**Kick-off: travelling robot for machine tending**

Our line builders need one robot to load heavy castings into machine tools that stand along both sides of an aisle. A fixed robot reaches two machines at best. We will build a floor track, a robot's seventh axis, with a driven carriage that carries a six-axis arm. Plan for 60 a year.

**What it must do**
- Travel 8,000 mm at up to 1,600 mm/s.
- Carry 165 kg at the tool flange.
- Reach at least 2,750 mm from the arm's upright axis to the centre of its wrist, on either side of the track.
- Work two shifts, mostly in short moves between stops.
- Stay on the track if power fails at full speed near an end.

**Room and mass**
- The track, without the swinging arm, gets a strip of floor 11 m by 1.25 m.
- The carriage's top may stand 450 mm above the floor at most, or the arm comes down too steeply into the machine doors.
- The floor is rated for 5,000 kg in all. It can be 10 mm out of level along the strip.
- Nothing longer than 4 m gets through the customers' doors.

**What it meets**
- Tools fit ISO 9409-1-125-6-M10 and need 24 V signals at the arm.
- Another team builds the control cabinet. It feeds the motors from 400 V three-phase and plugs into the track.
- The hall has M16 floor anchors. The cell is fenced.
- The air carries dust and some chips.

**Who makes it**
Our own shop does heavy fabrication, casting and machining. It has no gear grinder, and no machine that mills 3 m in one stroke. Bought drives, bearings and other standard parts are fine.

Please come back with a layout, the loads behind it, and a plain list of what still needs testing.

**Design reasoning**

**What the brief asks of the structure**

The moving mass is about 2 t: an estimated 600 kg of carriage, the arm, and 165 kg of load. The worst case is the arm stretched out square to the track. The load gives 165 × 9.81 × 3.3 m = 5.3 kN m about the track's middle, and the arm itself about 7.5 kN m more, so 13 kN m in all.

**1. A bed that passes the door**

The bed is 9,600 mm long: 8,000 of travel, 1,300 of carriage and 150 at each end. Two sections would be 4.8 m each, over the 4 m limit, so there are three, of 3,000, 3,000 and 3,600 mm.

- Each has two S355 box beams, 100 × 250 × 12. With 25 kN in the middle of a 1,230 mm span, M = 25,000 × 1,230 / 4 = 7.7 kN m. That is under 20 MPa and bends the beam about 0.08 mm.
- At each joint, feet stand 270 mm to either side. Dowels align the joint plates, and a splice plate with twelve M10 screws ties each pair of beams.
- Twenty hollow M36 screws level the bed and let the M16 anchors through. From the middle setting they lower it 6 mm and raise it 8.

**2. Keeping a leaning arm on its rails**

The moving mass holds back only 2,000 × 9.81 × 0.416 m = 8.2 kN m of the 13. The far rail is therefore pulled up with (13 − 8.2) / 0.832 = about 5.8 kN, and the near one carries about 25 kN. The carriage must be held down as well as carried.

- Profile rails with ball carriages would do it, but they need very true seats across two joints made on site. I use plain rectangular rails, 50 × 30, of hardened and ground 42CrMo4, with sealed rollers.
- Six blocks each hold an 80 mm roller above the rail and 52 mm rollers below and beside it. The small ones sit on eccentric collars, so play is set on site.
- The rails are screwed to the beams' outer sides. On top of the same beams the stack would be 262 + 50 + 80 + 20 + 45 = 457 mm, over the limit of 450. At the side, the 45 mm carriage plate tops out at 385.

**3. Driving 2 t along 8 m**

A 60 mm ball screw with 40 mm lead would have to turn at 2,400 rpm. On simple bearings 8 m apart it whirls near 115 rpm. Rack and pinion has no such limit.

- The pinion has 25 teeth of module 4 and a pitch radius of 53 mm. With a 30 N m motor and a 10:1 gearbox it pushes 30 × 10 × 0.9 / 0.053 = 5.1 kN.
- At 1,600 mm/s the motor turns at 2,880 rpm, of 4,500 allowed.
- Stopping in 240 mm takes 5.3 m/s², or 10.7 kN of the 12 kN peak. That puts 565 N m on a gearbox rated for 450, so its short-time rating must be confirmed before release, or a larger gearbox chosen.
- The gearbox seat slides, and a bolt sets the backlash. A felt gear greases the rack.

**4. Reach without overloading the shoulder**

With the lower arm 1,075 mm long and leaning 76° forward, the elbow is 1,355 mm out. A 1,300 mm forearm would end at about 2,670 mm, which is too short. At 1,730 mm the wrist centre reaches 3,100.

- The shoulder motor gives 30 × 203 × 0.8 = 4,870 N m. The load alone asks for 165 × 9.81 × 3.0 = 4,860. Four nested springs in a swinging can therefore pull on a pin 190 mm behind the axis. At full forward lean they give 12.5 + 0.089 × 192 = 29.6 kN on a 187 mm lever, or 5.5 kN m.
- The elbow gives 30 × 213 × 0.8 = 5,100 N m against an estimated 4,600.
- The waist gives 3,100 N m, which the reducer limits. It turns 185° each way and so serves both sides.
- Base, turret and lower arm are ductile iron. The castings from the elbow outward are A356, because mass there costs shoulder torque.

**5. Turning the wrist from the elbow**

Three motors at the wrist would move 27 kg out by 1.73 m and add 0.46 kN m at the shoulder, which has none to spare. They sit just above the elbow axis and drive three concentric shafts through the forearm. Roll, pitch and spin have 990, 1,000 and 600 N m. The load needs 165 × 9.81 × 0.215 = 350 N m in pitch.

Spur gears and shafts are case-hardened 16MnCr5. At full axis speed the arm gears run at 11 to 21 m/s. The spin wheel is the fastest: 260 × 59 / 57.3 = 268 rad/s on a radius of 78 mm. Flanks left as hardened are too uneven for steady duty at that speed, so a gear shop grinds them to grade 6 after hardening, and the mitre gears are bought ground. Each spur tooth is thinned by 0.05 module, which gives a pair of module 2 a play of 0.2 mm for heat and for error in the distance of its axes. The track pinion runs at only 1.6 m/s and keeps its flanks as hardened.

**6. Cables that travel and twist**

- Power and signals enter at a socket box in the bed and run through an energy chain. When its upper run is long, it comes to rest on two acetal bars 5 mm under the carriage.
- Fourteen robot cables rise through the hollow waist. They twist by 185° over at least 550 mm, or 336° a metre, within their 360° rating.
- Two 24 V tool sockets sit on the elbow.

**7. Stopping at the ends**

Two switches open speed-monitored zones 355 and 450 mm before the ends, and two more are final limits. Behind them stand four rubber buffers, 80 mm beyond the carriage at full travel.

**Making, at 60 a year**

- *Bed:* sawn sections and laser-cut plate, welded and stress-relieved. Rail and rack seats are milled afterwards, from bars in halves that suit the milling stroke.
- *Large arm parts:* sand castings with 3 mm of stock on machined faces. Turret, elbow housing and wrist fork use printed sand cores, which form their inner rooms without core boxes.
- *Roller blocks:* milled from sawn block.
- *Pins, lids and pipes:* turned.
- *Arm gears:* hobbed and case-hardened, then ground on their flanks by a gear shop; fourteen to an arm, or 840 a year.
- *Hub covers, hood and troughs:* laser-cut sheet, folded where needed.
- *Bought:* motors with brakes and encoders, reducers, racks, rollers, bearings, mitre gears, chain, seals.

**Assembly and service**

1. Dowel, splice, level and anchor the three sections; fit rails, rack, troughs and chain supports.
2. Fit blocks and rollers under the carriage plate and roll it on from one end. Connect the chain; fit posts and buffers.
3. Lower the drive, slide it into mesh and set the backlash.
4. Join base, waist reducer and turret, and crane them onto the carriage.
5. Add shoulder reducer and lower arm. Pin on the balancer with the lower arm upright, where its springs are longest.
6. Add the elbow, then the forearm with its shafts built up on the bench, then the wrist.
7. Fit the remaining motors, cables and covers; zero all axes.

In service, five grease rooms each have a nipple and an outlet plug.

**Check against the brief**

| Target | Verdict |
|---|---|
| Travel 8,000 mm | Met: 9,600 − 1,300 − 2 × 150 |
| 1,600 mm/s | Met by motor speed; gearbox peak torque to be confirmed |
| 165 kg at the flange | To be tested: on estimated masses the shoulder needs about 4,850 of its 4,870 N m, which leaves no real margin; before release, weigh the parts and redo shoulder and elbow at every lean, with stiffer springs if the shoulder is over |
| Reach 2,750 mm, both sides | Met: 3,100 |
| Two-shift duty | To be tested at full axis speed with the ground arm gears, also for heat in their grease; the life of rollers, reducers and balancer springs has yet to be calculated |
| Power failure near an end | To be tested; an estimated 0.4 kJ is left for the buffers, if the motor's maker confirms the brake's torque |
| Floor strip 11 × 1.25 m | Met: 9.69 × 1.09 m |
| Carriage top 450 mm | Met: 385, or 393 with the bed raised fully |
| 5,000 kg | Not yet shown: an estimated 4,400, or 4,565 with the load, is only 9% under; all pieces are to be weighed |
| Floor 10 mm out of level | Met: 14 mm of adjustment |
| Longest piece 4 m | Met: 3.6 m |
| Tool flange, 24 V, 400 V, M16 anchors | Met: six M10 on a 125 mm circle, two 24 V sockets, 400 V motors, 18 mm anchor bores; the pull on the anchors at full speed must still be worked out |
| Dust and chips | To be tested; the rollers are sealed, rack and pinion are open, and a cover for them isn't in the model yet |

**Weak spots that remain**

- A load whose centre lies ahead of the flange must be lighter than 165 kg. The shoulder's last 20 N m allow 12 mm, and a gripped casting lies further out, so this stays open: the buyer must say how far, and the springs or the shoulder drive must grow to suit.
- The arm gears depend on an outside gear shop for their flanks, and the mitre gears are bought ground, which makes each arm dearer.
- For part of the travel the chain hangs free over about 3.3 m, so it is bought for that span with sag.
- The aluminium castings are ordered in temper T6, which lies outside our normal route.
- Standing free, the machine resists tipping with 4,400 × 9.81 × 0.465 = 20 kN m against 13. For work at speed it must be anchored.

design.py (build123d, millimetres) builds the pieces and their assembly, and ends with product, the parts list, where each made piece names the folder of its shop programs. Part 1 of 5:

FILE: design.py
"""Open floor track (a robot's seventh axis) with a roller carriage, carrying a long-reach six-axis arm."""

import math
from bisect import bisect
from functools import cache
from itertools import accumulate
from typing import NamedTuple

from build123d import *


# ---------------------------------------------------------------- sizes: bed
SHORT, LONG = 3000, 3600
SECTIONS = ((0, SHORT), (SHORT, SHORT), (2 * SHORT, LONG))  # start, length
BED_L, BED_HALF, BED_Z = 2 * SHORT + LONG, 395, 12
BEAM_W, BEAM_H, BEAM_R = 100, 250, 14
BEAM_WALL = 12
STRIP_T, END_T = 10, 25
BEAM_Y, WELL_HALF, BED_TOP = BED_HALF - BEAM_W / 2, BED_HALF - BEAM_W, BED_Z + BEAM_H + STRIP_T
FLOOR_Z, FLOOR_T = 75, 10
CROSS_W, CROSS_H, CROSS_WALL, CROSS_R = 100, 50, 5, 8
FEET = (270, 1500, 2730, 3270, 4500, 5730, 6270, 7270, 8270, 9420)
FOOT_L, FOOT_W, FOOT_T, LEVEL_Y = 180, 150, 20, 70
GUSSET_T, GUSSET_H = 12, 72
LEVEL_D, LEVEL_PITCH, LEVEL_L, LEVEL_HEAD, LEVEL_AF, LEVEL_BORE = 36, 2, 70, 16, 27, 18
PAD_D, PAD_T, PAD_SEAT = 80, 6, 4
SPLICE_L, SPLICE_H, SPLICE_T, SPLICE_Z = 260, 100, 20, 72
SPLICE_XS, SPLICE_ZS = (50, 80, 110), (-28, 28)
POST_W, POST_T, POST_Z0, POST_Z1, POST_Y, POST_ZS, POST_CHAMFER = 90, 45, 105, 395, 340, (150, 195, 240), 3
BUFFER_D, BUFFER_L, BUFFER_Z = 70, 70, 358
JOINT_DOWEL_Z = 170
TROUGH_W, TROUGH_H, TROUGH_T, TROUGH_SCREW_Y = 240, 85, 3, 100
TROUGH_XS = {SHORT: (70, 320, 1620, 2310, 2450, 2930), LONG: (70, 550, 690, 1170, 2400, 3280, 3530)}
ANCHOR_X, FEED_X = SHORT + TROUGH_XS[SHORT][3], 2 * SHORT + TROUGH_XS[LONG][4]  # the chain's fixed end; the feed box, past the chain's furthest reach
STAND_XS, STAND_W, STAND_T, STAND_WEB, STAND_REACH, STAND_LIP = [SHORT + x for x in TROUGH_XS[SHORT][4:]], 224, 8, 45, 90, 20  # the stands' feet; web and bar's screw from there
GLIDE_L, GLIDE_W, GLIDE_Y, GLIDE_RAMP, GLIDE_ROOM = 700, 40, 92, (60, 16), 5  # ramp: length, drop; room under the deck
HOLE_PITCH, FIRST_HOLE, CLAMP_PITCH = 125, 75, 150
RAIL_L, RAIL_H, RAIL_T, RAIL_Z, RAIL_COUNT = 19 * HOLE_PITCH, 50, 30, 215, 4
RAIL_SEAT_H, RAIL_SEAT_T, RAIL_PIN_X = 40, 6, 30
LEDGE_H, LEDGE_T = 8, 4  # the shoulder that the rail stands on
RAIL_X0, RAIL_Y = FIRST_HOLE - HOLE_PITCH / 2, BED_HALF + RAIL_SEAT_T
RACK_L, RACK_SIDE, RACK_BACK, RACK_HOLE, RACK_COUNT = 1000, 39, -330, 14, 9
RACK_Z, RACK_SEAT_W, RACK_SEAT_T = BED_TOP + 2, 90, 15  # the milled seat lies above the end plates, and ends short of the pinion
RACK_MODULE, HELIX, PINION_TEETH = 4, 19.5283, 25  # the usual 19 deg 31' 42": 75 teeth a metre
FELT_TEETH = 16
DOG_XS, DOG_YS, DOG_L, DOG_W, DOG_H, DOG_SCREWS = (500, 8500), (325, 375), 65, 30, 30, (-18, 18)

# ---------------------------------------------------------------- sizes: carriage and chain
DECK_X, DECK_L, DECK_W, DECK_T, DECK_Z = 4900, 1300, 970, 45, 385
TRAVEL, OVERTRAVEL = 8000, 20  # the switches open that far past each end
APPROACH = (355, 450)  # two more switches meet the dogs that far before the ends, where there is still room to brake
UNDER_DECK = DECK_Z - DECK_T
BLOCK_L, BLOCK_T, BLOCK_FLANGE, BLOCK_FLANGE_T = 148, 50, 100, 18
BLOCKS = ((85, 1), (DECK_L / 2, 1), (DECK_L - 85, -1))  # place along the deck, hand
LOAD_ROLLER, GUIDE_ROLLER = (80, 35, 30, 63, 32), (52, 24, 20, 41, 21)  # NUKR 80 and NUKRE 52: diameter, width, stud, its length, that of its thread
COLLAR, ECCENTRIC = (24, 18), 1  # on the guide roller's stud: diameter and length, offset
LOAD_X, LIFT_X, GUIDE_X = -18, -28, 50
LOAD_GRIP, GUIDE_GRIP, NUT_ROOM = 34, 24, (30, 34)  # block under each nut; the notch for the side roller's nut: depth behind the stud, height
SIDE_TRACK_Z = RAIL_Z + 17.5  # middle of the unbroken land between the rail's counterbores and its upper edge
BLOCK_STEP_Z = SIDE_TRACK_Z + GUIDE_ROLLER[1] / 2 + 1
DRIVE_X, FELT_X, ARM_X = 160, 310, 930
DRIVE_SEAT = (240, 190, 16)
ADJUSTER, ADJUSTER_GAP = (80, 25, 20), 6
PLANETARY_SIDE, PLANETARY_H, PLANETARY_PILOT, PLANETARY_SHAFT, PLANETARY_REACH, PLANETARY_RATIO = 142, 164, 130, 40, 123, 10
PINION_W, PINION_L, PINION_LIFT = 40, 74, 1
CHAIN_PITCH, CHAIN_W, CHAIN_H, CHAIN_LINKS, LINKS_BELOW, LINK_SWING = 118, 180, 64, 49, 23, 30
CHAIN_LUG, LUG_T, CHAIN_PIN, SAG_LINKS, LINK_GIVE = 70, 3, 24, 10, 1  # the links that sag, and how far each bends backward
LANES = {"track power": (-60, 16), "track encoder": (-40, 10), "arm power": (-12, 26), "arm feedback": (22, 16), "switch 1": (47, 5), "switch 2": (55, 5), "switch 3": (63, 5), "switch 4": (39, 5)}  # place, cable
BRACKET_X, BRACKET_FOOT, BRACKET_TOP, BRACKET_W, BRACKET_T = 5, 105, 200, 230, 6

# ---------------------------------------------------------------- sizes: arm
SHOULDER_X, SHOULDER_Z, LOWER_L, ELBOW_RISE, FORE_L, FLANGE_X = 312, 670, 1075, 225, 1730, 215
LEAN = 59  # of the lower arm, back from upright
STOCK, LEAD_IN = 3, 0.8  # on machined faces of castings; chamfer at the mouth of a bore
EDGE_BREAK = 0.5  # on cut edges that a hand meets; those drawn square are deburred at the bench before coating
BASE_HALF, BASE_T, BASE_H, BASE_BACK, BASE_BOLTS, BASE_DOWEL = 340, 40, 200, -440, (305, 235), 300
SOCKET_Z, SOCKET_YS, BATTERY_Y = 95, (-30, 50), -120
TURRET_Z, WAIST_MOTOR_Z, PIPE_TOP, PIPE_D = 300, 440, 395, 105
BUNDLE_D, BASE_CLAMP_X, BOX_ROOF, BUNDLE_BEND, BUNDLE_LOW = 56, -300, 164, 70, 38  # the cables through the waist: their clamp under the box's roof, and their bend onto the axis
WAIST_MODULE, WAIST_TEETH, WAIST_GEAR_Z, WAIST_GEAR_W = 2.5, (28, 116), 322, 25
SHOULDER_MOTOR_Y, SHOULDER_Y, SHOULDER_HUB, SHOULDER_R = -70, 70, (100, 280), 200
ELBOW_MOTOR_Y, ELBOW_Y, ELBOW_HUB, ELBOW_R = 50, 165, (228, 325), 165
HUB_MOUTHS, HUB_FLOORS, COVER_T = (270, 230), (168, 258), 3
SHOULDER_RANGE, STOP_MARGIN = (-60, 76), 2  # forward from upright
PEG_AT, PEG_D, PEG_L, CONDUIT_AT = (218, 125), 50, 190, (850, 105, 330)
PEG_SINK, PEG_BOSS = 70, 84  # the socket takes the peg's moment; in a crash the peg bends, and is renewed
CONDUIT_D, CONDUIT_HOLE, FITTING_CIRCLE = 54, 50, 78
LOWER_ROWS = [(40, -120, 185, 112, 272, 5, 255), (190, -75, 208, 112, 285, 5, 255), (310, -46, 215, 125, 302, 5, 255), (480, -40, 222, 150, 318, 5, 255),
              (680, -40, 224, 190, 324, 5, 255), (860, -75, 210, 225, 323, 5, 255), (980, -108, 172, 236, 320, 5, 255), (1070, -125, 140, 238, 316, 5, 255)]
LOWER_ROOM = [(110, -70, 172, 140, 255, 4), (190, -58, 190, 132, 266, 4), (310, -30, 200, 139, 287, 4), (480, -25, 208, 164, 303, 4),
              (680, -25, 210, 203, 309, 4), (860, -58, 194, 241, 308, 4), (1000, -70, 110, 264, 304, 4)]
TRUNNION = (-230, 215, 625)
CRANK_R, PIN_D = 190, 32
CAN_R, CAN_ENDS, CAN_BOSS, CAN_MOUTH, EAR_GAP, EAR_T, LID_T = 149, (-250, 245), 170, 262, 3, 45, 22
CAN_LUG = (60, 50, (-100, -45), 123)  # cast on below the near side: width, length, middle, depth under the axis
CAN_BACK_T = 14
ROD_D, ROD_REACH, ROD_EYE, ROD_THREAD, ROD_PITCH, PISTON_T, ROD_TAIL = 40, 570, 80, 27, 2, 16, -32
# The springs are wound left and right in turn. Together they give 89 N/mm, and 12.5 kN with the lower arm upright: with the load held out ahead,
# the shoulder drive stays within its rating at every lean. Outside, wire, coils, free length, step at each seat
SPRINGS = {"Outer spring": (256, 22, 7, 635, 0), "Second spring": (206, 19, 8.25, 590, 3), "Inner spring": (162, 16, 10.25, 565, 6), "Core spring": (124, 13, 13, 540, 9)}
HOOD_NEAR, HOOD_FAR, HOOD_LOW, HOOD_TOP, HOOD_T = -255, 115, -175, 395, 2
HOOD_BACK = [(-65, 393), (-65, 145), (-95, 115), (-95, -120), (-28, -169)]
MOTOR_X, BULKHEAD_X, WEB_X, GEARCASE_X, GEARCASE_R = 135, 139, 165, 250, 140
WRIST_MODULE, WRIST_PINION, GEAR_W, THRUST_T = 2, 52, 14, 2
WRIST_DRIVES = {"Pitch": (52, 67, 151), "Spin": (78, 149, 167), "Roll": (78, 211, 185)}  # wheel's teeth, motor's bearing, plane
SHAFT_D, COLLAR_D, MIDDLE_D, OUTER_D = 17, 22, 35, 60
FORE_END, ROLL_X = 1440, 1495
CROSS_X, TRAIN_TEETH, TRAIN_Y = -160, 40, 108
NEAR_CHEEK, FORK_HALF, CHEEK_FLOOR, FAR_CHEEK, CHEEK_R, SIDE_COVER_T = -110, 90, 104, 141, 74, 16
PITCH_R, CAP_H, HEAD_R, HEAD_SIDES, HEAD_X = 105, 35, 72, (-84, 86), 135
SMALL_MITRE, LARGE_MITRE = (2.5, 20, 15, 30), (2.5, 32, 32, 54)  # module, teeth, front and back from the apex
PRESS, PLAY = 0.02, 0.04  # on the diameter of a shaft
SPUR_THINNING = 0.05  # in modules, on each gear of a pair: play for heat and for error in the distance of their axes
JOURNAL_D = SHAFT_D + PRESS / 2  # k5, under a ball bearing
CUP_PRESS, SPIGOT_PLAY = 0.04, 0.12  # of a drawn needle cup; of a large spigot in its seat
PITCHES = {4: 0.7, 5: 0.8, 6: 1, 8: 1.25, 10: 1.5, 12: 1.75, 16: 2, 20: 2.5}
CLEARANCES = {4: (4.5, 8), 5: (5.5, 10), 6: (6.6, 11), 8: (9, 15), 10: (11, 18), 12: (13.5, 20), 16: (17.5, 26), 20: (22, 40)}  # hole, counterbore
HEADS = {4: (7, 3), 5: (8.5, 4), 6: (10, 5), 8: (13, 6), 10: (16, 8), 12: (18, 10), 16: (24, 14), 20: (30, 17)}  # ISO 4762: head, socket
KEYS = {17: (5, 2), 24: (8, 3), 32: (10, 3), 35: (5, 2), 40: (12, 3), 60: (5, 2)}  # DIN 6885: width, height above the shaft
KEY_L, KEY_DEPTH = 12, 3


class Motor(NamedTuple):
    """A housed servo with a square flange."""
    side: float
    length: float
    pilot: float
    circle: float
    screw: int
    shaft: tuple  # diameter, length
    cap: float


class Reducer(NamedTuple):
    """A cycloidal reducer with its own main bearings. Its flange lies on its housing at z = 0, its carrier looks along +z."""
    d: float
    t: float
    spigot: tuple  # diameter, length
    carrier: tuple  # diameter, height of its face
    sun: tuple  # the input's diameter, bore, start
    case_screws: tuple  # circle, count, thread
    carrier_screws: tuple
    ratio: float


TRACK_MOTOR, MAIN_MOTOR, WRIST_MOTOR = Motor(174, 352, 114.3, 200, 12, (32, 58), 45), Motor(174, 220, 114.3, 200, 12, (32, 80), 45), Motor(130, 160, 110, 145, 8, (24, 63), 30)
MOTOR_FLANGE, MOTOR_SHOULDER = 16, 5
WAIST = Reducer(460, 96, (370, 12), (340, 104), (150, 112, -22), (420, 12, 16), (290, 12, 16), 37)
SHOULDER = Reducer(395, 28, (330, 80), (300, 34), (52, MAIN_MOTOR.shaft[0], -130), (365, 16, 12), (230, 12, 16), 203)
ELBOW = Reducer(325, 60, (260, 35), (250, 67), (52, MAIN_MOTOR.shaft[0], -105), (295, 16, 12), (195, 20, 12), 213)
ROLL = Reducer(220, 52, (160, 6), (148, 59), (76, OUTER_D, -6), (180, 12, 10), (118, 10, 10), 79)
PITCH = Reducer(210, 20, (160, 18), (136, 50), (34, SHAFT_D, -16), (186, 12, 8), (104, 12, 10), 121)
SPIN = Reducer(175, 50, (122, 18), (116, 57), (42, 0, LARGE_MITRE[3] - HEAD_X), (146, 12, 8), (100, 12, 8), 59)
RECESS = 4  # of a carrier in the link that it drives


# ---------------------------------------------------------------- places and patterns
SIDES = {"+x": (1, 0, 0), "-x": (-1, 0, 0), "+y": (0, 1, 0), "-y": (0, -1, 0), "+z": (0, 0, 1), "-z": (0, 0, -1)}
FLIP = Rot(180, 0, 0)


def facing(side, level, points=((0, 0),)):
    """Places on the face at that level which looks to that side; points are the other two coordinates."""
    k = "xyz".index(side[1])
    return [Location(Plane((*p[:k], level, *p[k:]), x_dir=(0, 1, 0) if k == 0 else (1, 0, 0), z_dir=SIDES[side])) for p in points]


def toward(side, level, u=0, v=0):
    return facing(side, level, [(u, v)])[0]


def polar(r, angle, centre=(0, 0)):
    return centre[0] + r * math.cos(math.radians(angle)), centre[1] + r * math.sin(math.radians(angle))


def ring(d, count, centre=(0, 0)):
    """A bolt circle that straddles the axes."""
    return [polar(d / 2, (k + 0.5) * 360 / count, centre) for k in range(count)]


def grid(us, vs):
    return [(u, v) for u in us for v in vs]


def row(length, pitch=HOLE_PITCH):
    return range(FIRST_HOLE, length - END_T, pitch)


def helical_r(teeth):
    return RACK_MODULE * teeth / 2 / math.cos(math.radians(HELIX))


def link_angles(rolled=0):
    """The angle at each chain link's first pin, once that many links have rolled from the upper run into the trough.
    As the upper run grows, its sag spreads toward the loop and deepens, until it lies on the glide bars."""
    loop = range(LINKS_BELOW + rolled, LINKS_BELOW + rolled + 180 // LINK_SWING)
    links = min(SAG_LINKS - 3 * min(rolled, 0), CHAIN_LINKS - loop.stop - 2)
    give = min(LINK_GIVE, math.degrees(8 * GLIDE_DROP / CHAIN_PITCH / links ** 2))
    sag = [give * (links - 1) / 2, *[-give] * (links - 1), give * (links - 1) / 2, 0]
    return [LINK_SWING * (k in loop) for k in range(CHAIN_LINKS - len(sag))] + sag


def chain_pins(rolled=0):
    """The place of each link, and last that of the moving end."""
    return list(accumulate([*link_angles(rolled)[1:], 0], lambda at, angle: at * Pos(CHAIN_PITCH, 0, 0) * Rot(0, angle, 0), initial=FIXED_END * Rot(0, 180, 0)))


LEFT_END = (BED_L - DECK_L - TRAVEL) / 2
SWITCHES = [at for left, right in ((-OVERTRAVEL, -OVERTRAVEL), APPROACH)  # each in its own dog's lane
            for at in ((DOG_XS[0] + DOG_L / 2 - LEFT_END - left, DOG_YS[0]), (DOG_XS[1] - DOG_L / 2 - LEFT_END - TRAVEL + right, DOG_YS[1]))]
RACK_LINE = RACK_BACK + RACK_SIDE - RACK_MODULE
DRIVE_Y, FELT_Y = RACK_LINE + helical_r(PINION_TEETH), RACK_LINE + helical_r(FELT_TEETH)
WAIST_MOTOR_Y, WAIST_PINION_Z = -WAIST_MODULE * sum(WAIST_TEETH) / 2, WAIST_GEAR_Z - 1
WRIST_MOTORS = {name: polar(WRIST_MODULE * (teeth + WRIST_PINION) / 2, bearing, (0, ELBOW_RISE)) for name, (teeth, bearing, _) in WRIST_DRIVES.items()}
CHAIN_RISE = CHAIN_PITCH / math.tan(math.radians(LINK_SWING / 2))
FIXED_END = Pos(ANCHOR_X - CHAIN_LUG, 0, FLOOR_Z + TROUGH_T + CHAIN_H / 2)
BRACKET_H = FLOOR_Z + TROUGH_T + CHAIN_RISE - DECK_Z
GLIDE_X, GLIDE_TOP = sum(STAND_XS) / 2, UNDER_DECK - GLIDE_ROOM
GLIDE_SCREW_X, GLIDE_DROP, STAND_H = GLIDE_X - STAND_XS[0] - STAND_REACH, DECK_Z + BRACKET_H - GLIDE_TOP, GLIDE_TOP - CHAIN_H - FLOOR_Z - TROUGH_T
*LINK_PLACES, MOVING_END = chain_pins()
CHAIN_END = MOVING_END.position.X

ON_DECK = Pos(DECK_X, 0, DECK_Z)
ON_DRIVE = ON_DECK * Pos(DRIVE_X, DRIVE_Y, DRIVE_SEAT[2])
ON_BASE = ON_DECK * Pos(ARM_X, 0, 0)
ON_LOWER = ON_BASE * toward("+y", 0, SHOULDER_X, SHOULDER_Z) * Rot(0, 0, -90 - LEAN)  # x along the arm, y forward, z along its two axes
ON_ELBOW = Pos((ON_LOWER * Pos(LOWER_L, 0, 0)).position)
ON_FORE = ON_ELBOW * toward("+x", 0, 0, ELBOW_RISE)  # z along the forearm
ON_WRIST = ON_ELBOW * Pos(FORE_L, 0, ELBOW_RISE)
CAN_PIVOT, CRANK_PIN = (ON_BASE * Pos(TRUNNION)).position, (ON_LOWER * Pos(0, -CRANK_R, TRUNNION[1])).position
ON_CAN = Location(Plane(CAN_PIVOT, x_dir=(0, 1, 0), z_dir=CRANK_PIN - CAN_PIVOT))  # z along the rod
PISTON_Z = (CRANK_PIN - CAN_PIVOT).length - ROD_REACH
SPRING_SEAT = CAN_ENDS[1] - 6


# ---------------------------------------------------------------- features
def outline(points, plane=Plane.XY):
    """A closed sketch; a third figure rounds that corner."""
    with BuildSketch(plane) as sketch:
        Polygon(*[p[:2] for p in points], align=None)
        for u, v, radius in (p for p in points if len(p) == 3):
            fillet(sketch.vertices().sort_by_distance((u, v, 0))[0], radius)
    return sketch.sketch


def prism(points, along, start, end, mode=Mode.ADD):
    """Extrudes an outline along x, y or z; its points are the other two coordinates."""
    plane = {"x": Plane.YZ.offset(start), "y": Plane.XZ.offset(-start), "z": Plane.XY.offset(start)}[along]
    extrude(outline(points, plane), end - start, dir=SIDES["+" + along], mode=mode)


def drafted(points, start, end, top_r=0):
    """Extrudes an outline up z with 1.5 deg of draft."""
    with BuildPart() as block:
        extrude(outline(points, Plane.XY.offset(start)), end - start, taper=1.5)
        if top_r:
            fillet(block.edges().group_by(Axis.Z)[-1], top_r)
    add(block.part)


def oblong(w, h, r=0, centre=(0, 0)):
    return [(centre[0] + i * w / 2, centre[1] + j * h / 2, r)[:3 if r else 2] for i, j in ((-1, -1), (1, -1), (1, 1), (-1, 1))]


def turn(profile, places=(Location(),), mode=Mode.ADD):
    """Revolves a half section (radius, height) about the z of each place."""
    with BuildPart() as turned:
        revolve(outline(profile, Plane.XZ), Axis.Z)
    with Locations(*places):
        add(turned.part, mode=mode)


def drum(d, start, end, bore=0, edge=0):
    """The half section of a disc or sleeve, with its outer edges chamfered."""
    outer = [(d / 2 - edge, start), (d / 2, start + edge), (d / 2, end - edge), (d / 2 - edge, end)] if edge else [(d / 2, start), (d / 2, end)]
    return [(bore / 2, start), *outer, (bore / 2, end)]


def hexagon(af):
    return [polar(af / math.sqrt(3), 60 * k) for k in range(6)]


def bent(line, t):
    """The section of a sheet that lies to the left of a line, bent at a radius of 1.5 t."""
    ways = [(Vector(b) - Vector(a)).normalized() for a, b in zip(line, line[1:])]
    right, left = [], []
    for p, a, b in zip(line, [ways[0], *ways], [*ways, ways[-1]]):
        q = Vector(p) + Vector(-a.Y - b.Y, a.X + b.X) * (t / (1 + a.dot(b)))
        radii = () if a is b else (2.5 * t, 1.5 * t) if a.cross(b).Z > 0 else (1.5 * t, 2.5 * t)
        right.append((*p, *radii[:1]))
        left.append((q.X, q.Y, *radii[1:]))
    return right + left[::-1]


class Holes(NamedTuple):
    """Like holes; the z of each place points out of the face."""
    places: list
    kind: str
    d: float
    depth: float
    through: bool = True
    head: tuple = (0, 0)  # counterbore: diameter, depth
    pitch: float = 0

    @property
    def pilot(self):
        return {"drill": self.d, "tap": round(self.d - self.pitch + 0.01, 1), "ream": self.d - 0.3}[self.kind]

    @property
    def drilled_to(self):
        return self.depth + (1 if self.through else 3 * self.pitch)


def clear(places, m, thickness, sink=0):
    return Holes(places, "drill", CLEARANCES[m][0], thickness, head=(CLEARANCES[m][1], sink) if sink else (0, 0))


def tapped(places, m, depth, through=False, pitch=0):
    return Holes(places, "tap", m, depth, through, pitch=pitch or PITCHES[m])


def reamed(places, d, depth, through=False):
    return Holes(places, "ream", d, depth, through)


def drill(patterns):
    for h in patterns.values():
        mouth = [(0, 1), (h.head[0] / 2, 1), (h.head[0] / 2, -h.head[1]), (h.d / 2, -h.head[1])] if h.head[0] else [(0, 1), (h.d / 2, 1)]
        if h.through:
            floor = [(h.d / 2, -h.drilled_to), (0, -h.drilled_to)]
        elif h.kind == "tap":
            floor = [(h.d / 2, -h.depth), (h.pilot / 2, -h.depth), (h.pilot / 2, -h.drilled_to), (0, -h.drilled_to - 0.3 * h.pilot)]
        else:
            floor = [(h.d / 2, -h.depth), (0, -h.depth - 0.3 * h.pilot)]
        turn(mouth + floor, h.places, Mode.SUBTRACT)


class Seat(NamedTuple):
    """A machined face (a diameter, or length and width) with the bores (diameter, depth) sunk into it, down to an opening that is there already."""
    place: Location
    face: float | tuple
    bores: tuple = ()
    opening: float = 0


def cord(d):
    return 2 if d < 200 else 3


def gland(d, floor=0):
    """The recess in which a flange squeezes an O-ring of that bore by a fifth: round a spigot, or in a floor, where the ring lies against its wall."""
    return d + (2 if floor else 2.7) * cord(d), floor + 0.8 * cord(d)


def housed(bearing):
    """The K6 seat of an outer ring; a tighter one would close the raceway, so retaining compound holds the ring."""
    return bearing[1] - PRESS / 2, bearing[2]


def core(*seats):
    """Cores the bores of seats, less their stock."""
    for seat in seats:
        for d, depth in seat.bores:
            turn(drum(d - 2 * STOCK, STOCK - depth, 2 * STOCK), [seat.place], Mode.SUBTRACT)


def machine(seats):
    for seat in seats.values():
        if isinstance(seat.face, tuple):
            extrude(outline(oblong(*seat.face, 12), Plane(seat.place)), 2 * STOCK, mode=Mode.SUBTRACT)
        elif seat.face:
            turn(drum(seat.face, 0, 2 * STOCK), [seat.place], Mode.SUBTRACT)
        for d, depth in seat.bores:
            turn([(0, 1), (d / 2 + LEAD_IN + 1, 1), (d / 2, -LEAD_IN), (d / 2, -depth), (0, -depth)], [seat.place], Mode.SUBTRACT)


def keyway(bore, start, end):
    width, rise = KEYS[round(bore)]
    prism([(0, -width / 2), (bore / 2 + rise + 0.3, -width / 2), (bore / 2 + rise + 0.3, width / 2), (0, width / 2)], "z", start, end, Mode.SUBTRACT)


def key_shape(shaft, middle, length=KEY_L, mode=Mode.SUBTRACT):
    """A round-ended key on the +x side of a shaft, or its seat."""
    width, rise = KEYS[shaft]
    with BuildSketch(Plane.YZ.offset(shaft / 2 - KEY_DEPTH)) as slot:
        with Locations((0, middle)):
            SlotOverall(length, width, rotation=90)
    extrude(slot.sketch, KEY_DEPTH + rise, mode=mode)


def flank(module, teeth, helix=0, thinning=0.04):
    """Radius and half angle of an involute tooth at its root and at three places up its flank; 20 deg, thinned by so many modules."""
    slant = math.cos(math.radians(helix))
    pitch, angle = module * teeth / 2 / slant, math.atan(math.tan(math.radians(20)) / slant)
    base, root, tip = pitch * math.cos(angle), pitch - 1.25 * module, pitch + module
    involute = lambda a: math.tan(a) - a
    half = lambda r: math.degrees(math.pi / 2 / teeth - thinning * module / 2 / pitch + involute(angle) - involute(math.acos(min(base / r, 1))))
    low = max(base, root)
    return [(r, half(r) + math.degrees(0.4 * min(low - r, 0.35 * module) / r) * (r < low)) for r in (root, low, (low + tip) / 2, tip)]


def toothed(module, teeth, helix=0):
    """A gear's outline, with a tooth on +x."""
    root, *curve = flank(module, teeth, helix) if helix else flank(module, teeth, thinning=SPUR_THINNING)
    edges, step = [], 360 / teeth
    for at in (k * step for k in range(teeth)):
        for way in (-1, 1):
            edges.append(Edge.make_three_point_arc(*[polar(r, at + way * a) for r, a in curve]))
            if curve[0][0] > root[0]:
                edges.append(Edge.make_line(polar(root[0], at + way * root[1]), polar(curve[0][0], at + way * curve[0][1])))
        edges.append(Edge.make_three_point_arc(*[polar(curve[2][0], at + way * curve[2][1]) for way in (-1, 0, 1)]))
        edges.append(Edge.make_three_point_arc(*[polar(root[0], at + a) for a in (root[1], step / 2, step - root[1])]))
    return Face(Wire.combine(edges)[0])


def spur(module, teeth, width):
    extrude(toothed(module, teeth), width, dir=(0, 0, 1))


def helical(teeth, width):
    """Right-hand teeth for the rack."""
    twist = math.degrees(width * math.tan(math.radians(HELIX)) / helical_r(teeth))
    add(Solid.extrude_linear_with_rotation(toothed(RACK_MODULE, teeth, HELIX), (0, 0, 0), (0, 0, width), twist))


def girth(x, y0, y1, z0, z1, n, mid, slope):
    """A link's outline across X at x: y0 to y1 wide at height mid, z0 to z1 high. n: 2 an ellipse, 6 nearly square. Both halves lean in from mid by slope, the draft."""
    y, half, edges = (y0 + y1) / 2, (y1 - y0) / 2, []
    for high in (z1 - mid, z0 - mid):
        lean = min(slope * abs(high), 0.6 * half)
        turns = [k * math.pi / 400 for k in range(401)]
        rise = [abs(math.sin(t)) ** (2 / n) if 0 < k < 400 else 0 for k, t in enumerate(turns)]
        fine = [Vector(x, y + (half - lean * r) * math.copysign(abs(math.cos(t)) ** (2 / n), math.cos(t)), mid + high * r) for t, r in zip(turns, rise)]
        run = [0, *accumulate((b - a).length for a, b in zip(fine, fine[1:]))]
        spots = [(bisect(run, s := run[-1] * k / 12) - 1, s) for k in range(1, 12)]
        points = [fine[0], *(fine[i] + (fine[i + 1] - fine[i]) * ((s - run[i]) / (run[i + 1] - run[i])) for i, s in spots), fine[-1]]
        ways = [Vector(0, -lean, way * high).normalized() * (run[-1] / 12) for way in (1, -1)]
        edges.append(Edge.make_spline(points, ways, parameters=list(range(13)), scale=False))
    return Wire(edges)


def even(rows, count):
    """Rows at even steps, on curves that pass through the given ones and never overshoot them."""
    steps = [math.hypot(b[0] - a[0], max(abs(v - u) for u, v in zip(a[1:5], b[1:5]))) for a, b in zip(rows, rows[1:])]
    rates = [[(v - u) / h for u, v in zip(a, b)] for a, b, h in zip(rows, rows[1:], steps)]
    slopes = [rates[0], *([2 * p * q / (p + q) if p * q > 0 else 0 for p, q in zip(a, b)] for a, b in zip(rates, rates[1:])), rates[-1]]
    out = []
    for i in range(count):
        s, k = i * sum(steps) / (count - 1), 0
        while k < len(steps) - 1 and s > steps[k]:
            s, k = s - steps[k], k + 1
        t, h = s / steps[k], steps[k]
        out.append([(1 + 2 * t) * (1 - t) ** 2 * a + t * (1 - t) ** 2 * h * p + t * t * (3 - 2 * t) * b + t * t * (t - 1) * h * q for a, b, p, q in zip(rows[k], rows[k + 1], slopes[k], slopes[k + 1])])
    return out


def sculpted(rows, at=Plane.XY, draft=2):
    """A smooth solid along X through rows (x, y0, y1, z0, z1, n, mid); mid may be left off."""
    rows = [(*r[:6], r[6] if len(r) > 6 else (r[3] + r[4]) / 2) for r in rows]
    return Solid.make_loft([at * girth(*r, math.tan(math.radians(draft))) for r in even(rows, 2 * len(rows))])


# ---------------------------------------------------------------- bed: three welded sections
BEAMS = {f"{word} beam {where}": (side, k) for k, where in enumerate(("left", "middle", "right")) for side, word in ((-1, "Near"), (1, "Far"))}


def beam_holes(side, k):
    length, outside = SECTIONS[k][1], ("+y" if side > 0 else "-y", side * BEAM_W / 2)
    xs = [x for x in SPLICE_XS if k > 0] + [length - x for x in SPLICE_XS if k < 2]
    return {"rail": tapped(facing(*outside, grid(row(length), [RAIL_Z])), 12, BEAM_WALL, True),
            "setting clamps": tapped(facing(*outside, grid(row(length, CLAMP_PITCH), [RAIL_Z + RAIL_H / 2 + 6])), 6, BEAM_WALL, True),
            "splice": tapped(facing(*outside, grid(xs, [SPLICE_Z + z for z in SPLICE_ZS])), 10, BEAM_WALL, True),
            **{f"under {name}": tapped([Pos(0, 0, BED_Z + BEAM_H - h.depth) * at for at in h.places], h.d, BEAM_WALL, True) for name, h in strip_holes(side, length).items()}}


def make_beam(side, k):
    middle, end = (0, BED_Z + BEAM_H / 2), SECTIONS[k][1] - END_T
    with BuildPart() as beam:
        prism(oblong(BEAM_W, BEAM_H, BEAM_R, middle), "x", END_T, end)
        prism(oblong(BEAM_W - 2 * BEAM_WALL, BEAM_H - 2 * BEAM_WALL, BEAM_R - BEAM_WALL, middle), "x", END_T, end, Mode.SUBTRACT)
        drill(beam_holes(side, k))
    return beam.part


# Each section is welded and stress-relieved first. Rail seats, rack seat and their shoulders are then milled on the weldment, from stock
# that covers the tube's bow and the pull of the welds. The seat bars come in halves, one to a stroke of the router
def half_row(length):
    return row(length)[:len(row(length)) // 2]


def rail_seat_holes(length):
    return {"rail": clear(facing("+z", RAIL_SEAT_T, grid(half_row(length), [0])), 12, RAIL_SEAT_T)}


def rail_seat_ends(length):
    return FIRST_HOLE - END_T, half_row(length)[-1] + END_T


def make_rail_seat(length):
    top, ledge, bar = -RAIL_SEAT_H / 2, RAIL_H / 2, RAIL_SEAT_T + LEDGE_T
    with BuildPart() as seat:
        prism([(top, 0), (ledge + LEDGE_H, 0), (ledge + LEDGE_H, bar), (ledge, bar), (ledge, RAIL_SEAT_T), (top, RAIL_SEAT_T)], "x", *rail_seat_ends(length))
        drill(rail_seat_holes(length))
    return seat.part


def strip_holes(side, length):
    """The near strip takes the rack and its setting clamps, the far one a limit dog."""
    if side > 0:
        dog, lane = (DOG_XS[0], DOG_YS[0]) if length == SHORT else (DOG_XS[1] - SECTIONS[2][0], DOG_YS[1])
        return {"dog": tapped(facing("+z", STRIP_T, grid([dog + x for x in DOG_SCREWS], [lane - BEAM_Y])), 6, STRIP_T, True)}
    seat = RACK_Z - BED_Z - BEAM_H
    return {"rack": tapped(facing("+z", seat, grid(row(SHORT), [RACK_BACK + RACK_HOLE + BEAM_Y])), 8, seat, True),
            "setting clamps": tapped(facing("+z", RACK_SEAT_T, grid(row(SHORT, CLAMP_PITCH), [RACK_BACK - 10 + BEAM_Y])), 6, RACK_SEAT_T, True)}


def make_cap_strip(length):
    with BuildPart() as strip:
        prism(oblong(BEAM_W, STRIP_T, 0, (0, STRIP_T / 2)), "x", END_T, length - END_T)
        drill(strip_holes(1, length))
    return strip.part


RACK_SEATS = {"Rack seat front": (END_T, SHORT / 2), "Rack seat short": (SHORT / 2, SHORT - END_T), "Rack seat long": (SHORT / 2, LONG - END_T)}


def rack_seat_holes(name):
    start, end = RACK_SEATS[name]
    return {label: h._replace(places=[at for at in h.places if start < at.position.X < end]) for label, h in strip_holes(-1, SHORT).items()}


def make_rack_seat(name):
    """The rack's back lies against a shoulder."""
    near, far, shoulder, seat = -BEAM_W / 2, RACK_SEAT_W - BEAM_W / 2, RACK_BACK + BEAM_Y, RACK_Z - BED_Z - BEAM_H
    with BuildPart() as bar:
        prism([(near, 0), (far, 0), (far, seat), (shoulder, seat), (shoulder, RACK_SEAT_T), (near, RACK_SEAT_T)], "x", *RACK_SEATS[name])
        drill(rack_seat_holes(name))
    return bar.part


VENTS = Holes(facing("+x", END_T, grid((-POST_Y, POST_Y), [POST_Z0 + 15])), "drill", 6, END_T)  # the beams breathe behind the posts
END_PLATE_HOLES = {"posts": tapped(facing("+x", END_T, grid((-POST_Y, POST_Y), POST_ZS)), 16, END_T, True), "vents": VENTS}
JOINT_PLATE_HOLES = {"dowels": reamed(facing("+x", END_T, grid((-BEAM_Y, BEAM_Y), [JOINT_DOWEL_Z])), 16, END_T, True), "vents": VENTS}


def make_end_plate(holes=END_PLATE_HOLES, edge=EDGE_BREAK):
    half = [(BED_HALF, BED_Z), (BED_HALF, BED_TOP), (WELL_HALF, BED_TOP), (WELL_HALF, FLOOR_Z, 3)]
    with BuildPart() as plate:
        prism(half + [(-p[0], *p[1:]) for p in half[::-1]], "x", 0, END_T)
        if edge:
            chamfer(plate.edges().group_by(Axis.X)[-1], edge)
        drill(holes)
    return plate.part


def make_joint_plate():
    return make_end_plate(JOINT_PLATE_HOLES, edge=0)


def make_cross_member():
    with BuildPart() as member:
        prism(oblong(CROSS_W, CROSS_H, CROSS_R), "y", -WELL_HALF, WELL_HALF)
        prism(oblong(CROSS_W - 2 * CROSS_WALL, CROSS_H - 2 * CROSS_WALL, CROSS_R - CROSS_WALL), "y", -WELL_HALF, WELL_HALF, Mode.SUBTRACT)
        drill(CROSS_HOLES)
    return member.part


CROSS_HOLES = {"vent": Holes(facing("-z", -CROSS_H / 2), "drill", 6, CROSS_WALL)}


def trough_points(length):
    return grid(TROUGH_XS[length], (-TROUGH_SCREW_Y, TROUGH_SCREW_Y))


def floor_holes(length):
    earth = {"earth": tapped(facing("+z", 0, [(FEED_X - SECTIONS[2][0], 170)]), 8, FLOOR_T, True)} if length == LONG else {}
    return {"trough": tapped(facing("+z", 0, trough_points(length)), 8, FLOOR_T, True), **earth}


def make_floor_plate(length):
    with BuildPart() as plate:
        prism(oblong(length - 2 * END_T, 2 * WELL_HALF, 0, (length / 2, 0)), "z", -FLOOR_T, 0)
        drill(floor_holes(length))
    return plate.part


TROUGH_HOLE = 10  # ISO 273 coarse for M8, for the error in pitch over a whole section
TROUGH_LINE = [(-TROUGH_W / 2, TROUGH_H), (-TROUGH_W / 2, 0), (TROUGH_W / 2, 0), (TROUGH_W / 2, TROUGH_H)]


def make_trough(length, edge=EDGE_BREAK):
    with BuildPart() as trough:
        prism(bent(TROUGH_LINE, TROUGH_T), "x", 1, length - 1)
        if edge:
            chamfer(trough.edges().filter_by(Axis.X).group_by(Axis.Z)[-1], edge)
        drill({"screws": clear(facing("+z", TROUGH_T, trough_points(length)), 8, TROUGH_T)._replace(d=TROUGH_HOLE)})
    return trough.part


GLIDE_SLEEVE = (8.4, 12, 45)  # takes the screw's force off the plastic
GLIDE_HOLES = {"screws": clear(facing("+z", CHAIN_H, grid((-GLIDE_SCREW_X, GLIDE_SCREW_X), [TROUGH_SCREW_Y])), 8, CHAIN_H, CHAIN_H - GLIDE_SLEEVE[2])._replace(d=GLIDE_SLEEVE[1])}


GLIDE_END = [(GLIDE_L / 2, 0), (GLIDE_L / 2, CHAIN_H - GLIDE_RAMP[1]), (GLIDE_L / 2 - GLIDE_RAMP[0], CHAIN_H)]


def make_glide_bar():
    """Two of these stand past the chain's fixed end, as high as the deck allows, and carry the middle of the upper run when it is long"""
    with BuildPart() as bar:
        prism(GLIDE_END + [(-x, z) for x, z in GLIDE_END[::-1]], "y", GLIDE_Y - GLIDE_W / 2, GLIDE_Y + GLIDE_W / 2)
        drill(GLIDE_HOLES)
    return bar.part


STAND_LINE = [(STAND_REACH + STAND_LIP, STAND_H), (STAND_WEB, STAND_H), (STAND_WEB, STAND_T), (-STAND_LIP, STAND_T)]
STAND_ARCH = oblong(2 * GLIDE_Y - GLIDE_W, 2 * (STAND_H - 60), 20)  # the cables pass through it, on the trough's floor
STAND_HOLES = {"feet": clear(facing("+z", STAND_T, grid([0], (-TROUGH_SCREW_Y, TROUGH_SCREW_Y))), 8, STAND_T)._replace(d=TROUGH_HOLE),
               "bars": tapped(facing("+z", STAND_H, grid([STAND_REACH], (-TROUGH_SCREW_Y, TROUGH_SCREW_Y))), 8, STAND_T, True)}


def make_glide_stand(arch=True):
    """Stands astride the cables on two feet, and takes both glide bars"""
    with BuildPart() as stand:
        prism(bent(STAND_LINE, STAND_T), "y", -STAND_W / 2, STAND_W / 2)
        if arch:
            prism(STAND_ARCH, "x", -STAND_LIP, STAND_REACH, Mode.SUBTRACT)
        drill(STAND_HOLES)
    return stand.part


FOOT_HOLES = {"levelling": tapped(facing("+z", FOOT_T, [(0, LEVEL_Y)]), LEVEL_D, FOOT_T, True, LEVEL_PITCH)}


def make_foot_plate():
    with BuildPart() as plate:
        prism([(-FOOT_L / 2, 0), (FOOT_L / 2, 0), (FOOT_L / 2, FOOT_W, 8), (-FOOT_L / 2, FOOT_W, 8)], "z", 0, FOOT_T)
        drill(FOOT_HOLES)
    return plate.part


def make_gusset():
    with BuildPart() as gusset:
        prism([(0, 0), (FOOT_W - 8, 0), (FOOT_W - 8, 6), (16, GUSSET_H), (0, GUSSET_H)], "x", -GUSSET_T / 2, GUSSET_T / 2)
    return gusset.part


LEVEL_BLANK = [*drum(LEVEL_D, 0, LEVEL_L - LEVEL_HEAD, edge=2)[:-1], (16, LEVEL_L - 1.5), (14.5, LEVEL_L), (0, LEVEL_L)]


def make_levelling_screw():
    """Hollow, for an M16 floor anchor."""
    with BuildPart() as jack:
        turn(drum(2 * LEVEL_D, 0, LEVEL_L - LEVEL_HEAD + 1))
        prism(hexagon(LEVEL_AF), "z", 0, LEVEL_L)
        turn(LEVEL_BLANK, mode=Mode.INTERSECT)
        Hole(LEVEL_BORE / 2)
    return jack.part


FLOOR_PAD = [*drum(PAD_D, 0, PAD_T, LEVEL_BORE, 0.5)[:-1], (LEVEL_D / 2 + 1, PAD_T), (LEVEL_D / 2 + 0.5, PAD_T - 0.5), (LEVEL_D / 2 + 0.5, PAD_SEAT), (LEVEL_BORE / 2, PAD_SEAT)]


def make_floor_pad():
    with BuildPart() as pad:
        turn(FLOOR_PAD)
    return pad.part


SPLICE_HOLES = {"screws": clear(facing("+z", SPLICE_T, grid([s * x for s in (-1, 1) for x in SPLICE_XS], SPLICE_ZS)), 10, SPLICE_T, 10)}


def make_splice_plate():
    with BuildPart() as plate:
        prism(oblong(SPLICE_L, SPLICE_H), "z", 0, SPLICE_T)
        drill(SPLICE_HOLES)
    return plate.part


POST_HOLES = {"screws": clear(facing("+x", POST_T, grid([0], POST_ZS)), 16, POST_T, 18), "buffer": tapped(facing("+x", POST_T, [(0, BUFFER_Z)]), 12, POST_T, True)}


def make_stop_post():
    with BuildPart() as post:
        prism(oblong(POST_T, POST_W, 0, (POST_T / 2, 0)), "z", POST_Z0, POST_Z1)
        chamfer(post.edges().group_by(Axis.Z)[-1], POST_CHAMFER)
        prism(oblong(POST_T, POST_W, 2, (POST_T / 2, 0)), "z", POST_Z0, POST_Z1, Mode.INTERSECT)
        drill(POST_HOLES)
    return post.part


RAIL_HOLES = {"screws": clear(facing("+z", RAIL_T, grid([x - RAIL_X0 for x in row(RAIL_L)], [0])), 12, RAIL_T, 13),
              "pins": Holes(facing("+z", RAIL_T, grid((RAIL_PIN_X, RAIL_L - RAIL_PIN_X), [0])), "drill", 8, RAIL_T)}


def make_rail():
    """Hardened and ground on the three faces that the rollers run on."""
    with BuildPart() as rail:
        prism(oblong(RAIL_H, RAIL_T, 0, (0, RAIL_T / 2)), "x", 0, RAIL_L)
        chamfer(rail.edges().filter_by(Axis.X), EDGE_BREAK)
        drill(RAIL_HOLES)
        chamfer(rail.edges().filter_by(GeomType.CIRCLE).group_by(Axis.Z)[-1], EDGE_BREAK)
    return rail.part


DOG_HOLES = {"screws": clear(facing("+z", DOG_H, grid(DOG_SCREWS, [0])), 6, DOG_H, 8)}


def make_limit_dog():
    with BuildPart() as dog:
        prism(oblong(DOG_L, DOG_W), "z", 0, DOG_H)
        drill(DOG_HOLES)
    return dog.part


# ---------------------------------------------------------------- carriage
BLOCK_OUTLINE = [(-BLOCK_L / 2, UNDER_DECK), (-BLOCK_L / 2, 245), (-56, 200, 20), (-56, 135, 8), (0, 135, 8), (0, BLOCK_STEP_Z, 11), (BLOCK_L / 2, BLOCK_STEP_Z), (BLOCK_L / 2, UNDER_DECK)]
BLOCK_NOTCH = oblong(3 * NUT_ROOM[0], NUT_ROOM[1], 11, (GUIDE_X + NUT_ROOM[0] / 2, BLOCK_STEP_Z + GUIDE_GRIP + NUT_ROOM[1] / 2))
BLOCK_SCREWS, BLOCK_DOWELS = grid((-62, 32, 62), [75]), grid((-58, 58), [25])
BLOCK_PLACES = [(Pos(DECK_X + x, side * DECK_W / 2, 0) * Rot(0, 0, 90 + 90 * side), -side * hand) for side in (-1, 1) for x, hand in BLOCKS]
GUIDE_Y = DECK_W / 2 - RAIL_Y - RAIL_T - GUIDE_ROLLER[0] / 2


def handed(points, hand):
    return [(hand * p[0], *p[1:]) for p in points]


def block_seats(hand):
    """The studs of the roller that carries and of the one that holds down, with room for their nuts."""
    return {name: Seat(toward("-y", 0, hand * x, RAIL_Z + way * (RAIL_H + roller[0]) / 2), 0, ((socket, BLOCK_T - grip), (bore, BLOCK_T + 1)))
            for name, x, way, roller, bore, grip, socket in (("load", LOAD_X, 1, LOAD_ROLLER, LOAD_ROLLER[2], LOAD_GRIP, 62), ("lift", LIFT_X, -1, GUIDE_ROLLER, COLLAR[0], GUIDE_GRIP, 46))}


def block_holes(hand):
    return {"screws": clear(facing("+z", UNDER_DECK, handed(BLOCK_SCREWS, hand)), 12, BLOCK_FLANGE_T),
            "dowels": reamed(facing("+z", UNDER_DECK, handed(BLOCK_DOWELS, hand)), 10, 17),
            "guide": reamed(facing("-z", BLOCK_STEP_Z, [(hand * GUIDE_X, GUIDE_Y)]), COLLAR[0], GUIDE_GRIP, True)}

def make_roller_block(hand):
    with BuildPart() as block:
        prism(handed(BLOCK_OUTLINE, hand), "y", 0, BLOCK_T)
        prism(handed(BLOCK_NOTCH, hand), "y", 0, BLOCK_T, Mode.SUBTRACT)
        prism(oblong(BLOCK_L, BLOCK_FLANGE_T, 0, (0, UNDER_DECK - BLOCK_FLANGE_T / 2)), "y", BLOCK_T, BLOCK_FLANGE)
        machine(block_seats(hand))
        drill(block_holes(hand))
    return block.part


SEAT_SCREWS, ADJUSTER_SCREWS, BRACKET_SCREWS = grid((-102, 102), (-50, 50)), grid((-26, 26), [0]), grid([55, 88], (-60, 60))
SWITCH_SCREWS = [(-14, -14), (14, 14)]
ADJUSTER_Y = -DRIVE_SEAT[1] / 2 - ADJUSTER_GAP - ADJUSTER[1] / 2
ON_ADJUSTER = ON_DRIVE * Pos(0, ADJUSTER_Y, -DRIVE_SEAT[2])
BASE_POINTS = [(i * a, j * b) for i in (-1, 1) for j in (-1, 1) for a, b in (BASE_BOLTS, BASE_BOLTS[::-1])]
BASE_DOWELS = [(-BASE_DOWEL, -BASE_DOWEL + 15), (BASE_DOWEL, BASE_DOWEL - 15)]
DRIVE_WINDOW, LEAD_HOLE = 140, (350, 250)
# The arm's base, each roller block and the wrist cover sit on one round dowel and one diamond pin, which takes up the error in the distance of their holes:
# 0.2 each way under the base, 0.08 under a block and the cover. Diameter, length, width of the lands, play over them, oversize of the s6 shank
BASE_DIAMOND, BLOCK_DIAMOND, COVER_DIAMOND = (16, 44, 2.5, 0.08, 0.035), (10, 34, 2, PLAY, 0.03), (6, 20, 1.2, PLAY, 0.025)


def shifted(points, u, v):
    return [(p[0] + u, p[1] + v) for p in points]


def under_blocks(points):
    return [tuple((Pos(-DECK_X, 0, 0) * at * Pos(p)).position)[:2] for at, hand in BLOCK_PLACES for p in handed(points, hand)]


DECK_HOLES = {"arm": tapped(facing("+z", 0, shifted(BASE_POINTS, ARM_X, 0)), 20, DECK_T, True),
              "arm dowels": reamed(facing("+z", 0, shifted(BASE_DOWELS, ARM_X, 0)), 16, 22),
              "drive seat": tapped(facing("+z", 0, shifted(SEAT_SCREWS, DRIVE_X, DRIVE_Y)), 12, 22),
              "adjuster": tapped(facing("+z", 0, shifted(ADJUSTER_SCREWS, DRIVE_X, DRIVE_Y + ADJUSTER_Y)), 8, 14),
              "chain bracket": tapped(facing("+z", 0, shifted(BRACKET_SCREWS, BRACKET_X, 0)), 8, 14),
              "blocks": tapped(facing("-z", -DECK_T, under_blocks(BLOCK_SCREWS)), 12, 22),
              "block dowels": reamed(facing("-z", -DECK_T, under_blocks(BLOCK_DOWELS)), 10, 17),
              "felt axle": tapped(facing("-z", -DECK_T, [(FELT_X, FELT_Y)]), 12, 22),
              "switch leads": Holes(facing("+z", 0, [LEAD_HOLE]), "drill", 20, DECK_T),
              "switches": tapped(facing("-z", -DECK_T, [p for at in SWITCHES for p in shifted(SWITCH_SCREWS, *at)]), 5, 12)}


def make_carriage_plate():
    with BuildPart() as deck:
        prism(oblong(DECK_L, DECK_W, 8, (DECK_L / 2, 0)), "z", -DECK_T, 0)
        with Locations((DRIVE_X, DRIVE_Y)):
            Hole(DRIVE_WINDOW / 2)
        chamfer(deck.faces().filter_by(Axis.Z).edges(), EDGE_BREAK)
        drill(DECK_HOLES)
    return deck.part


PLANETARY_POINTS = ring(165, 4)
DRIVE_SEAT_SEATS = {"pilot": Seat(toward("+z", 0), 0, ((PLANETARY_PILOT, DRIVE_SEAT[2] + 0.5),), PLANETARY_PILOT - 4)}
DRIVE_SEAT_HOLES = {"reducer": tapped(facing("+z", 0, PLANETARY_POINTS), 10, DRIVE_SEAT[2], True),
                    "screws": Holes(facing("+z", 0, SEAT_SCREWS), "drill", 16, DRIVE_SEAT[2]),  # wide, to set the backlash
                    "adjuster": tapped(facing("-y", -DRIVE_SEAT[1] / 2, [(0, -DRIVE_SEAT[2] / 2)]), 8, 17)}


def make_drive_seat():
    with BuildPart() as seat:
        prism(oblong(*DRIVE_SEAT[:2], 8), "z", -DRIVE_SEAT[2], 0)
        machine(DRIVE_SEAT_SEATS)
        drill(DRIVE_SEAT_HOLES)
    return seat.part


ADJUSTER_HOLES = {"screws": clear(facing("+z", ADJUSTER[2], ADJUSTER_SCREWS), 8, ADJUSTER[2]), "bolt": clear(facing("-y", -ADJUSTER[1] / 2, [(0, DRIVE_SEAT[2] / 2)]), 8, ADJUSTER[1])}


def make_adjuster_block():
    with BuildPart() as block:
        prism(oblong(*ADJUSTER[:2]), "z", 0, ADJUSTER[2])
        drill(ADJUSTER_HOLES)
    return block.part


class Gear(NamedTuple):
    """A keyed wheel from z = 0 up, with a hub (diameter, end) above it and a recess (diameter, depth) for a draw bolt below."""
    module: float
    teeth: int
    width: float
    bore: float
    hub: tuple = ()
    helix: float = 0
    recess: tuple = (0, 0)


def lead_in_bore(d, start, end):
    turn([(0, start), (d / 2 + 0.5, start), (d / 2, start + 0.5), (d / 2, end - 0.5), (d / 2 + 0.5, end), (0, end)], mode=Mode.SUBTRACT)


# A gear shop grinds the flanks of all the arm's spur gears to grade 6 after hardening. The track pinion runs slowly, and keeps its own as hobbed and hardened
GEARS = {"Track pinion": Gear(RACK_MODULE, PINION_TEETH, PINION_W, PLANETARY_SHAFT, (70, PINION_L), HELIX),  # all
         "Waist pinion": Gear(WAIST_MODULE, WAIST_TEETH[0], WAIST_GEAR_W + 2, MAIN_MOTOR.shaft[0], (54, WAIST_MOTOR_Z - MOTOR_SHOULDER - WAIST_PINION_Z), recess=(42, 19)),
         "Wrist pinion": Gear(WRIST_MODULE, WRIST_PINION, GEAR_W, WRIST_MOTOR.shaft[0], (42, 24)),
         "Pitch wheel": Gear(WRIST_MODULE, WRIST_DRIVES["Pitch"][0], GEAR_W, SHAFT_D),
         "Spin wheel": Gear(WRIST_MODULE, WRIST_DRIVES["Spin"][0], GEAR_W, MIDDLE_D),
         "Roll wheel": Gear(WRIST_MODULE, WRIST_DRIVES["Roll"][0], GEAR_W, OUTER_D),
         "Train gear": Gear(WRIST_MODULE, TRAIN_TEETH, GEAR_W, SHAFT_D, (21, 16.8))}  # its hub leads the mitre gears' thrust into the inner ring of a 6003
HUB_HOLES = {"Wrist pinion": {"set screw": tapped(facing("-x", -GEARS["Wrist pinion"].hub[0] / 2, [(0, 19)]), 6, 10, True)}}


def make_gear(name):
    g = GEARS[name]
    end = g.hub[1] if g.hub else g.width
    with BuildPart() as gear:
        if g.helix:
            helical(g.teeth, g.width)
        else:
            spur(g.module, g.teeth, g.width)
        if g.hub:
            turn(drum(g.hub[0], g.width, end))
        if g.recess[1]:
            turn(drum(g.recess[0], 0, g.recess[1]), mode=Mode.SUBTRACT)
        lead_in_bore(g.bore, g.recess[1], end)
        keyway(g.bore, 0, end)
        drill(HUB_HOLES.get(name, {}))
    return gear.part


PINION_WASHER = drum(56, 0, 6, CLEARANCES[12][0])
DRAW_WASHER = drum(41, 0, 6, CLEARANCES[12][0])  # the waist pinion slides on over its key, and a bolt clamps it against the shaft's shoulder


def make_turned(profile, holes=None):
    """A piece that is one half section, revolved and drilled."""
    with BuildPart() as piece:
        turn(profile)
        drill(holes or {})
    return piece.part


def make_pinion_washer():
    return make_turned(PINION_WASHER)


def make_draw_washer():
    return make_turned(DRAW_WASHER)


FELT_Z, FELT_W, FELT_BORE, AXLE_END = RACK_Z + 4 - UNDER_DECK, 32, 16, -74  # below the deck
FELT_TOP = FELT_Z + FELT_W + 0.5
FELT_AXLE = [(0, AXLE_END), (14, AXLE_END), (14, FELT_Z), (FELT_BORE / 2 - 0.05, FELT_Z), (FELT_BORE / 2 - 0.05, FELT_TOP), (6, FELT_TOP), (6, -4), (4.6, -4), (4.6, 0), (6, 0), (6, 16.5), (4.5, 18), (0, 18)]
FELT_SPACER = drum(28, FELT_TOP, 0, 12.5, 0.5)  # the axle clamps it to the deck; it holds the felt down against the lift of its helix
FELT_AXLE_HOLES = {"cartridge": tapped(facing("-z", AXLE_END), 8, 10), "grease way": Holes(facing("-z", AXLE_END), "drill", 4, 30, False),
                   "outlet": Holes(facing("+x", FELT_BORE / 2, [(0, FELT_Z + FELT_W / 2)]), "drill", 3, FELT_BORE)}


def make_felt_axle():
    return make_turned(FELT_AXLE, FELT_AXLE_HOLES)


def make_felt_spacer():
    return make_turned(FELT_SPACER)


BRACKET_LINE = [(BRACKET_TOP, BRACKET_H), (0, BRACKET_H), (0, 0), (BRACKET_FOOT, 0)]
BRACKET_HOLES = {"chain": clear(facing("+z", BRACKET_H, grid([CHAIN_END + CHAIN_LUG - DECK_X - BRACKET_X], (-TROUGH_SCREW_Y, TROUGH_SCREW_Y))), 8, BRACKET_T)}
BRACKET_CUTS = {"screws": clear(facing("+z", BRACKET_T, BRACKET_SCREWS), 8, BRACKET_T), "driver": Holes(facing("+z", BRACKET_H, BRACKET_SCREWS), "drill", 18, BRACKET_T)}


def make_chain_bracket():
    with BuildPart() as bracket:
        prism(bent(BRACKET_LINE, BRACKET_T), "y", -BRACKET_W / 2, BRACKET_W / 2)
        drill(BRACKET_HOLES | BRACKET_CUTS)
    return bracket.part


# ---------------------------------------------------------------- arm: base and turret
def circle_on(place, d, count):
    return [place * Pos(p) for p in ring(d, count)]


def case_threads(place, reducer):
    d, count, m = reducer.case_screws
    return tapped(circle_on(place, d, count), m, 2 * m)
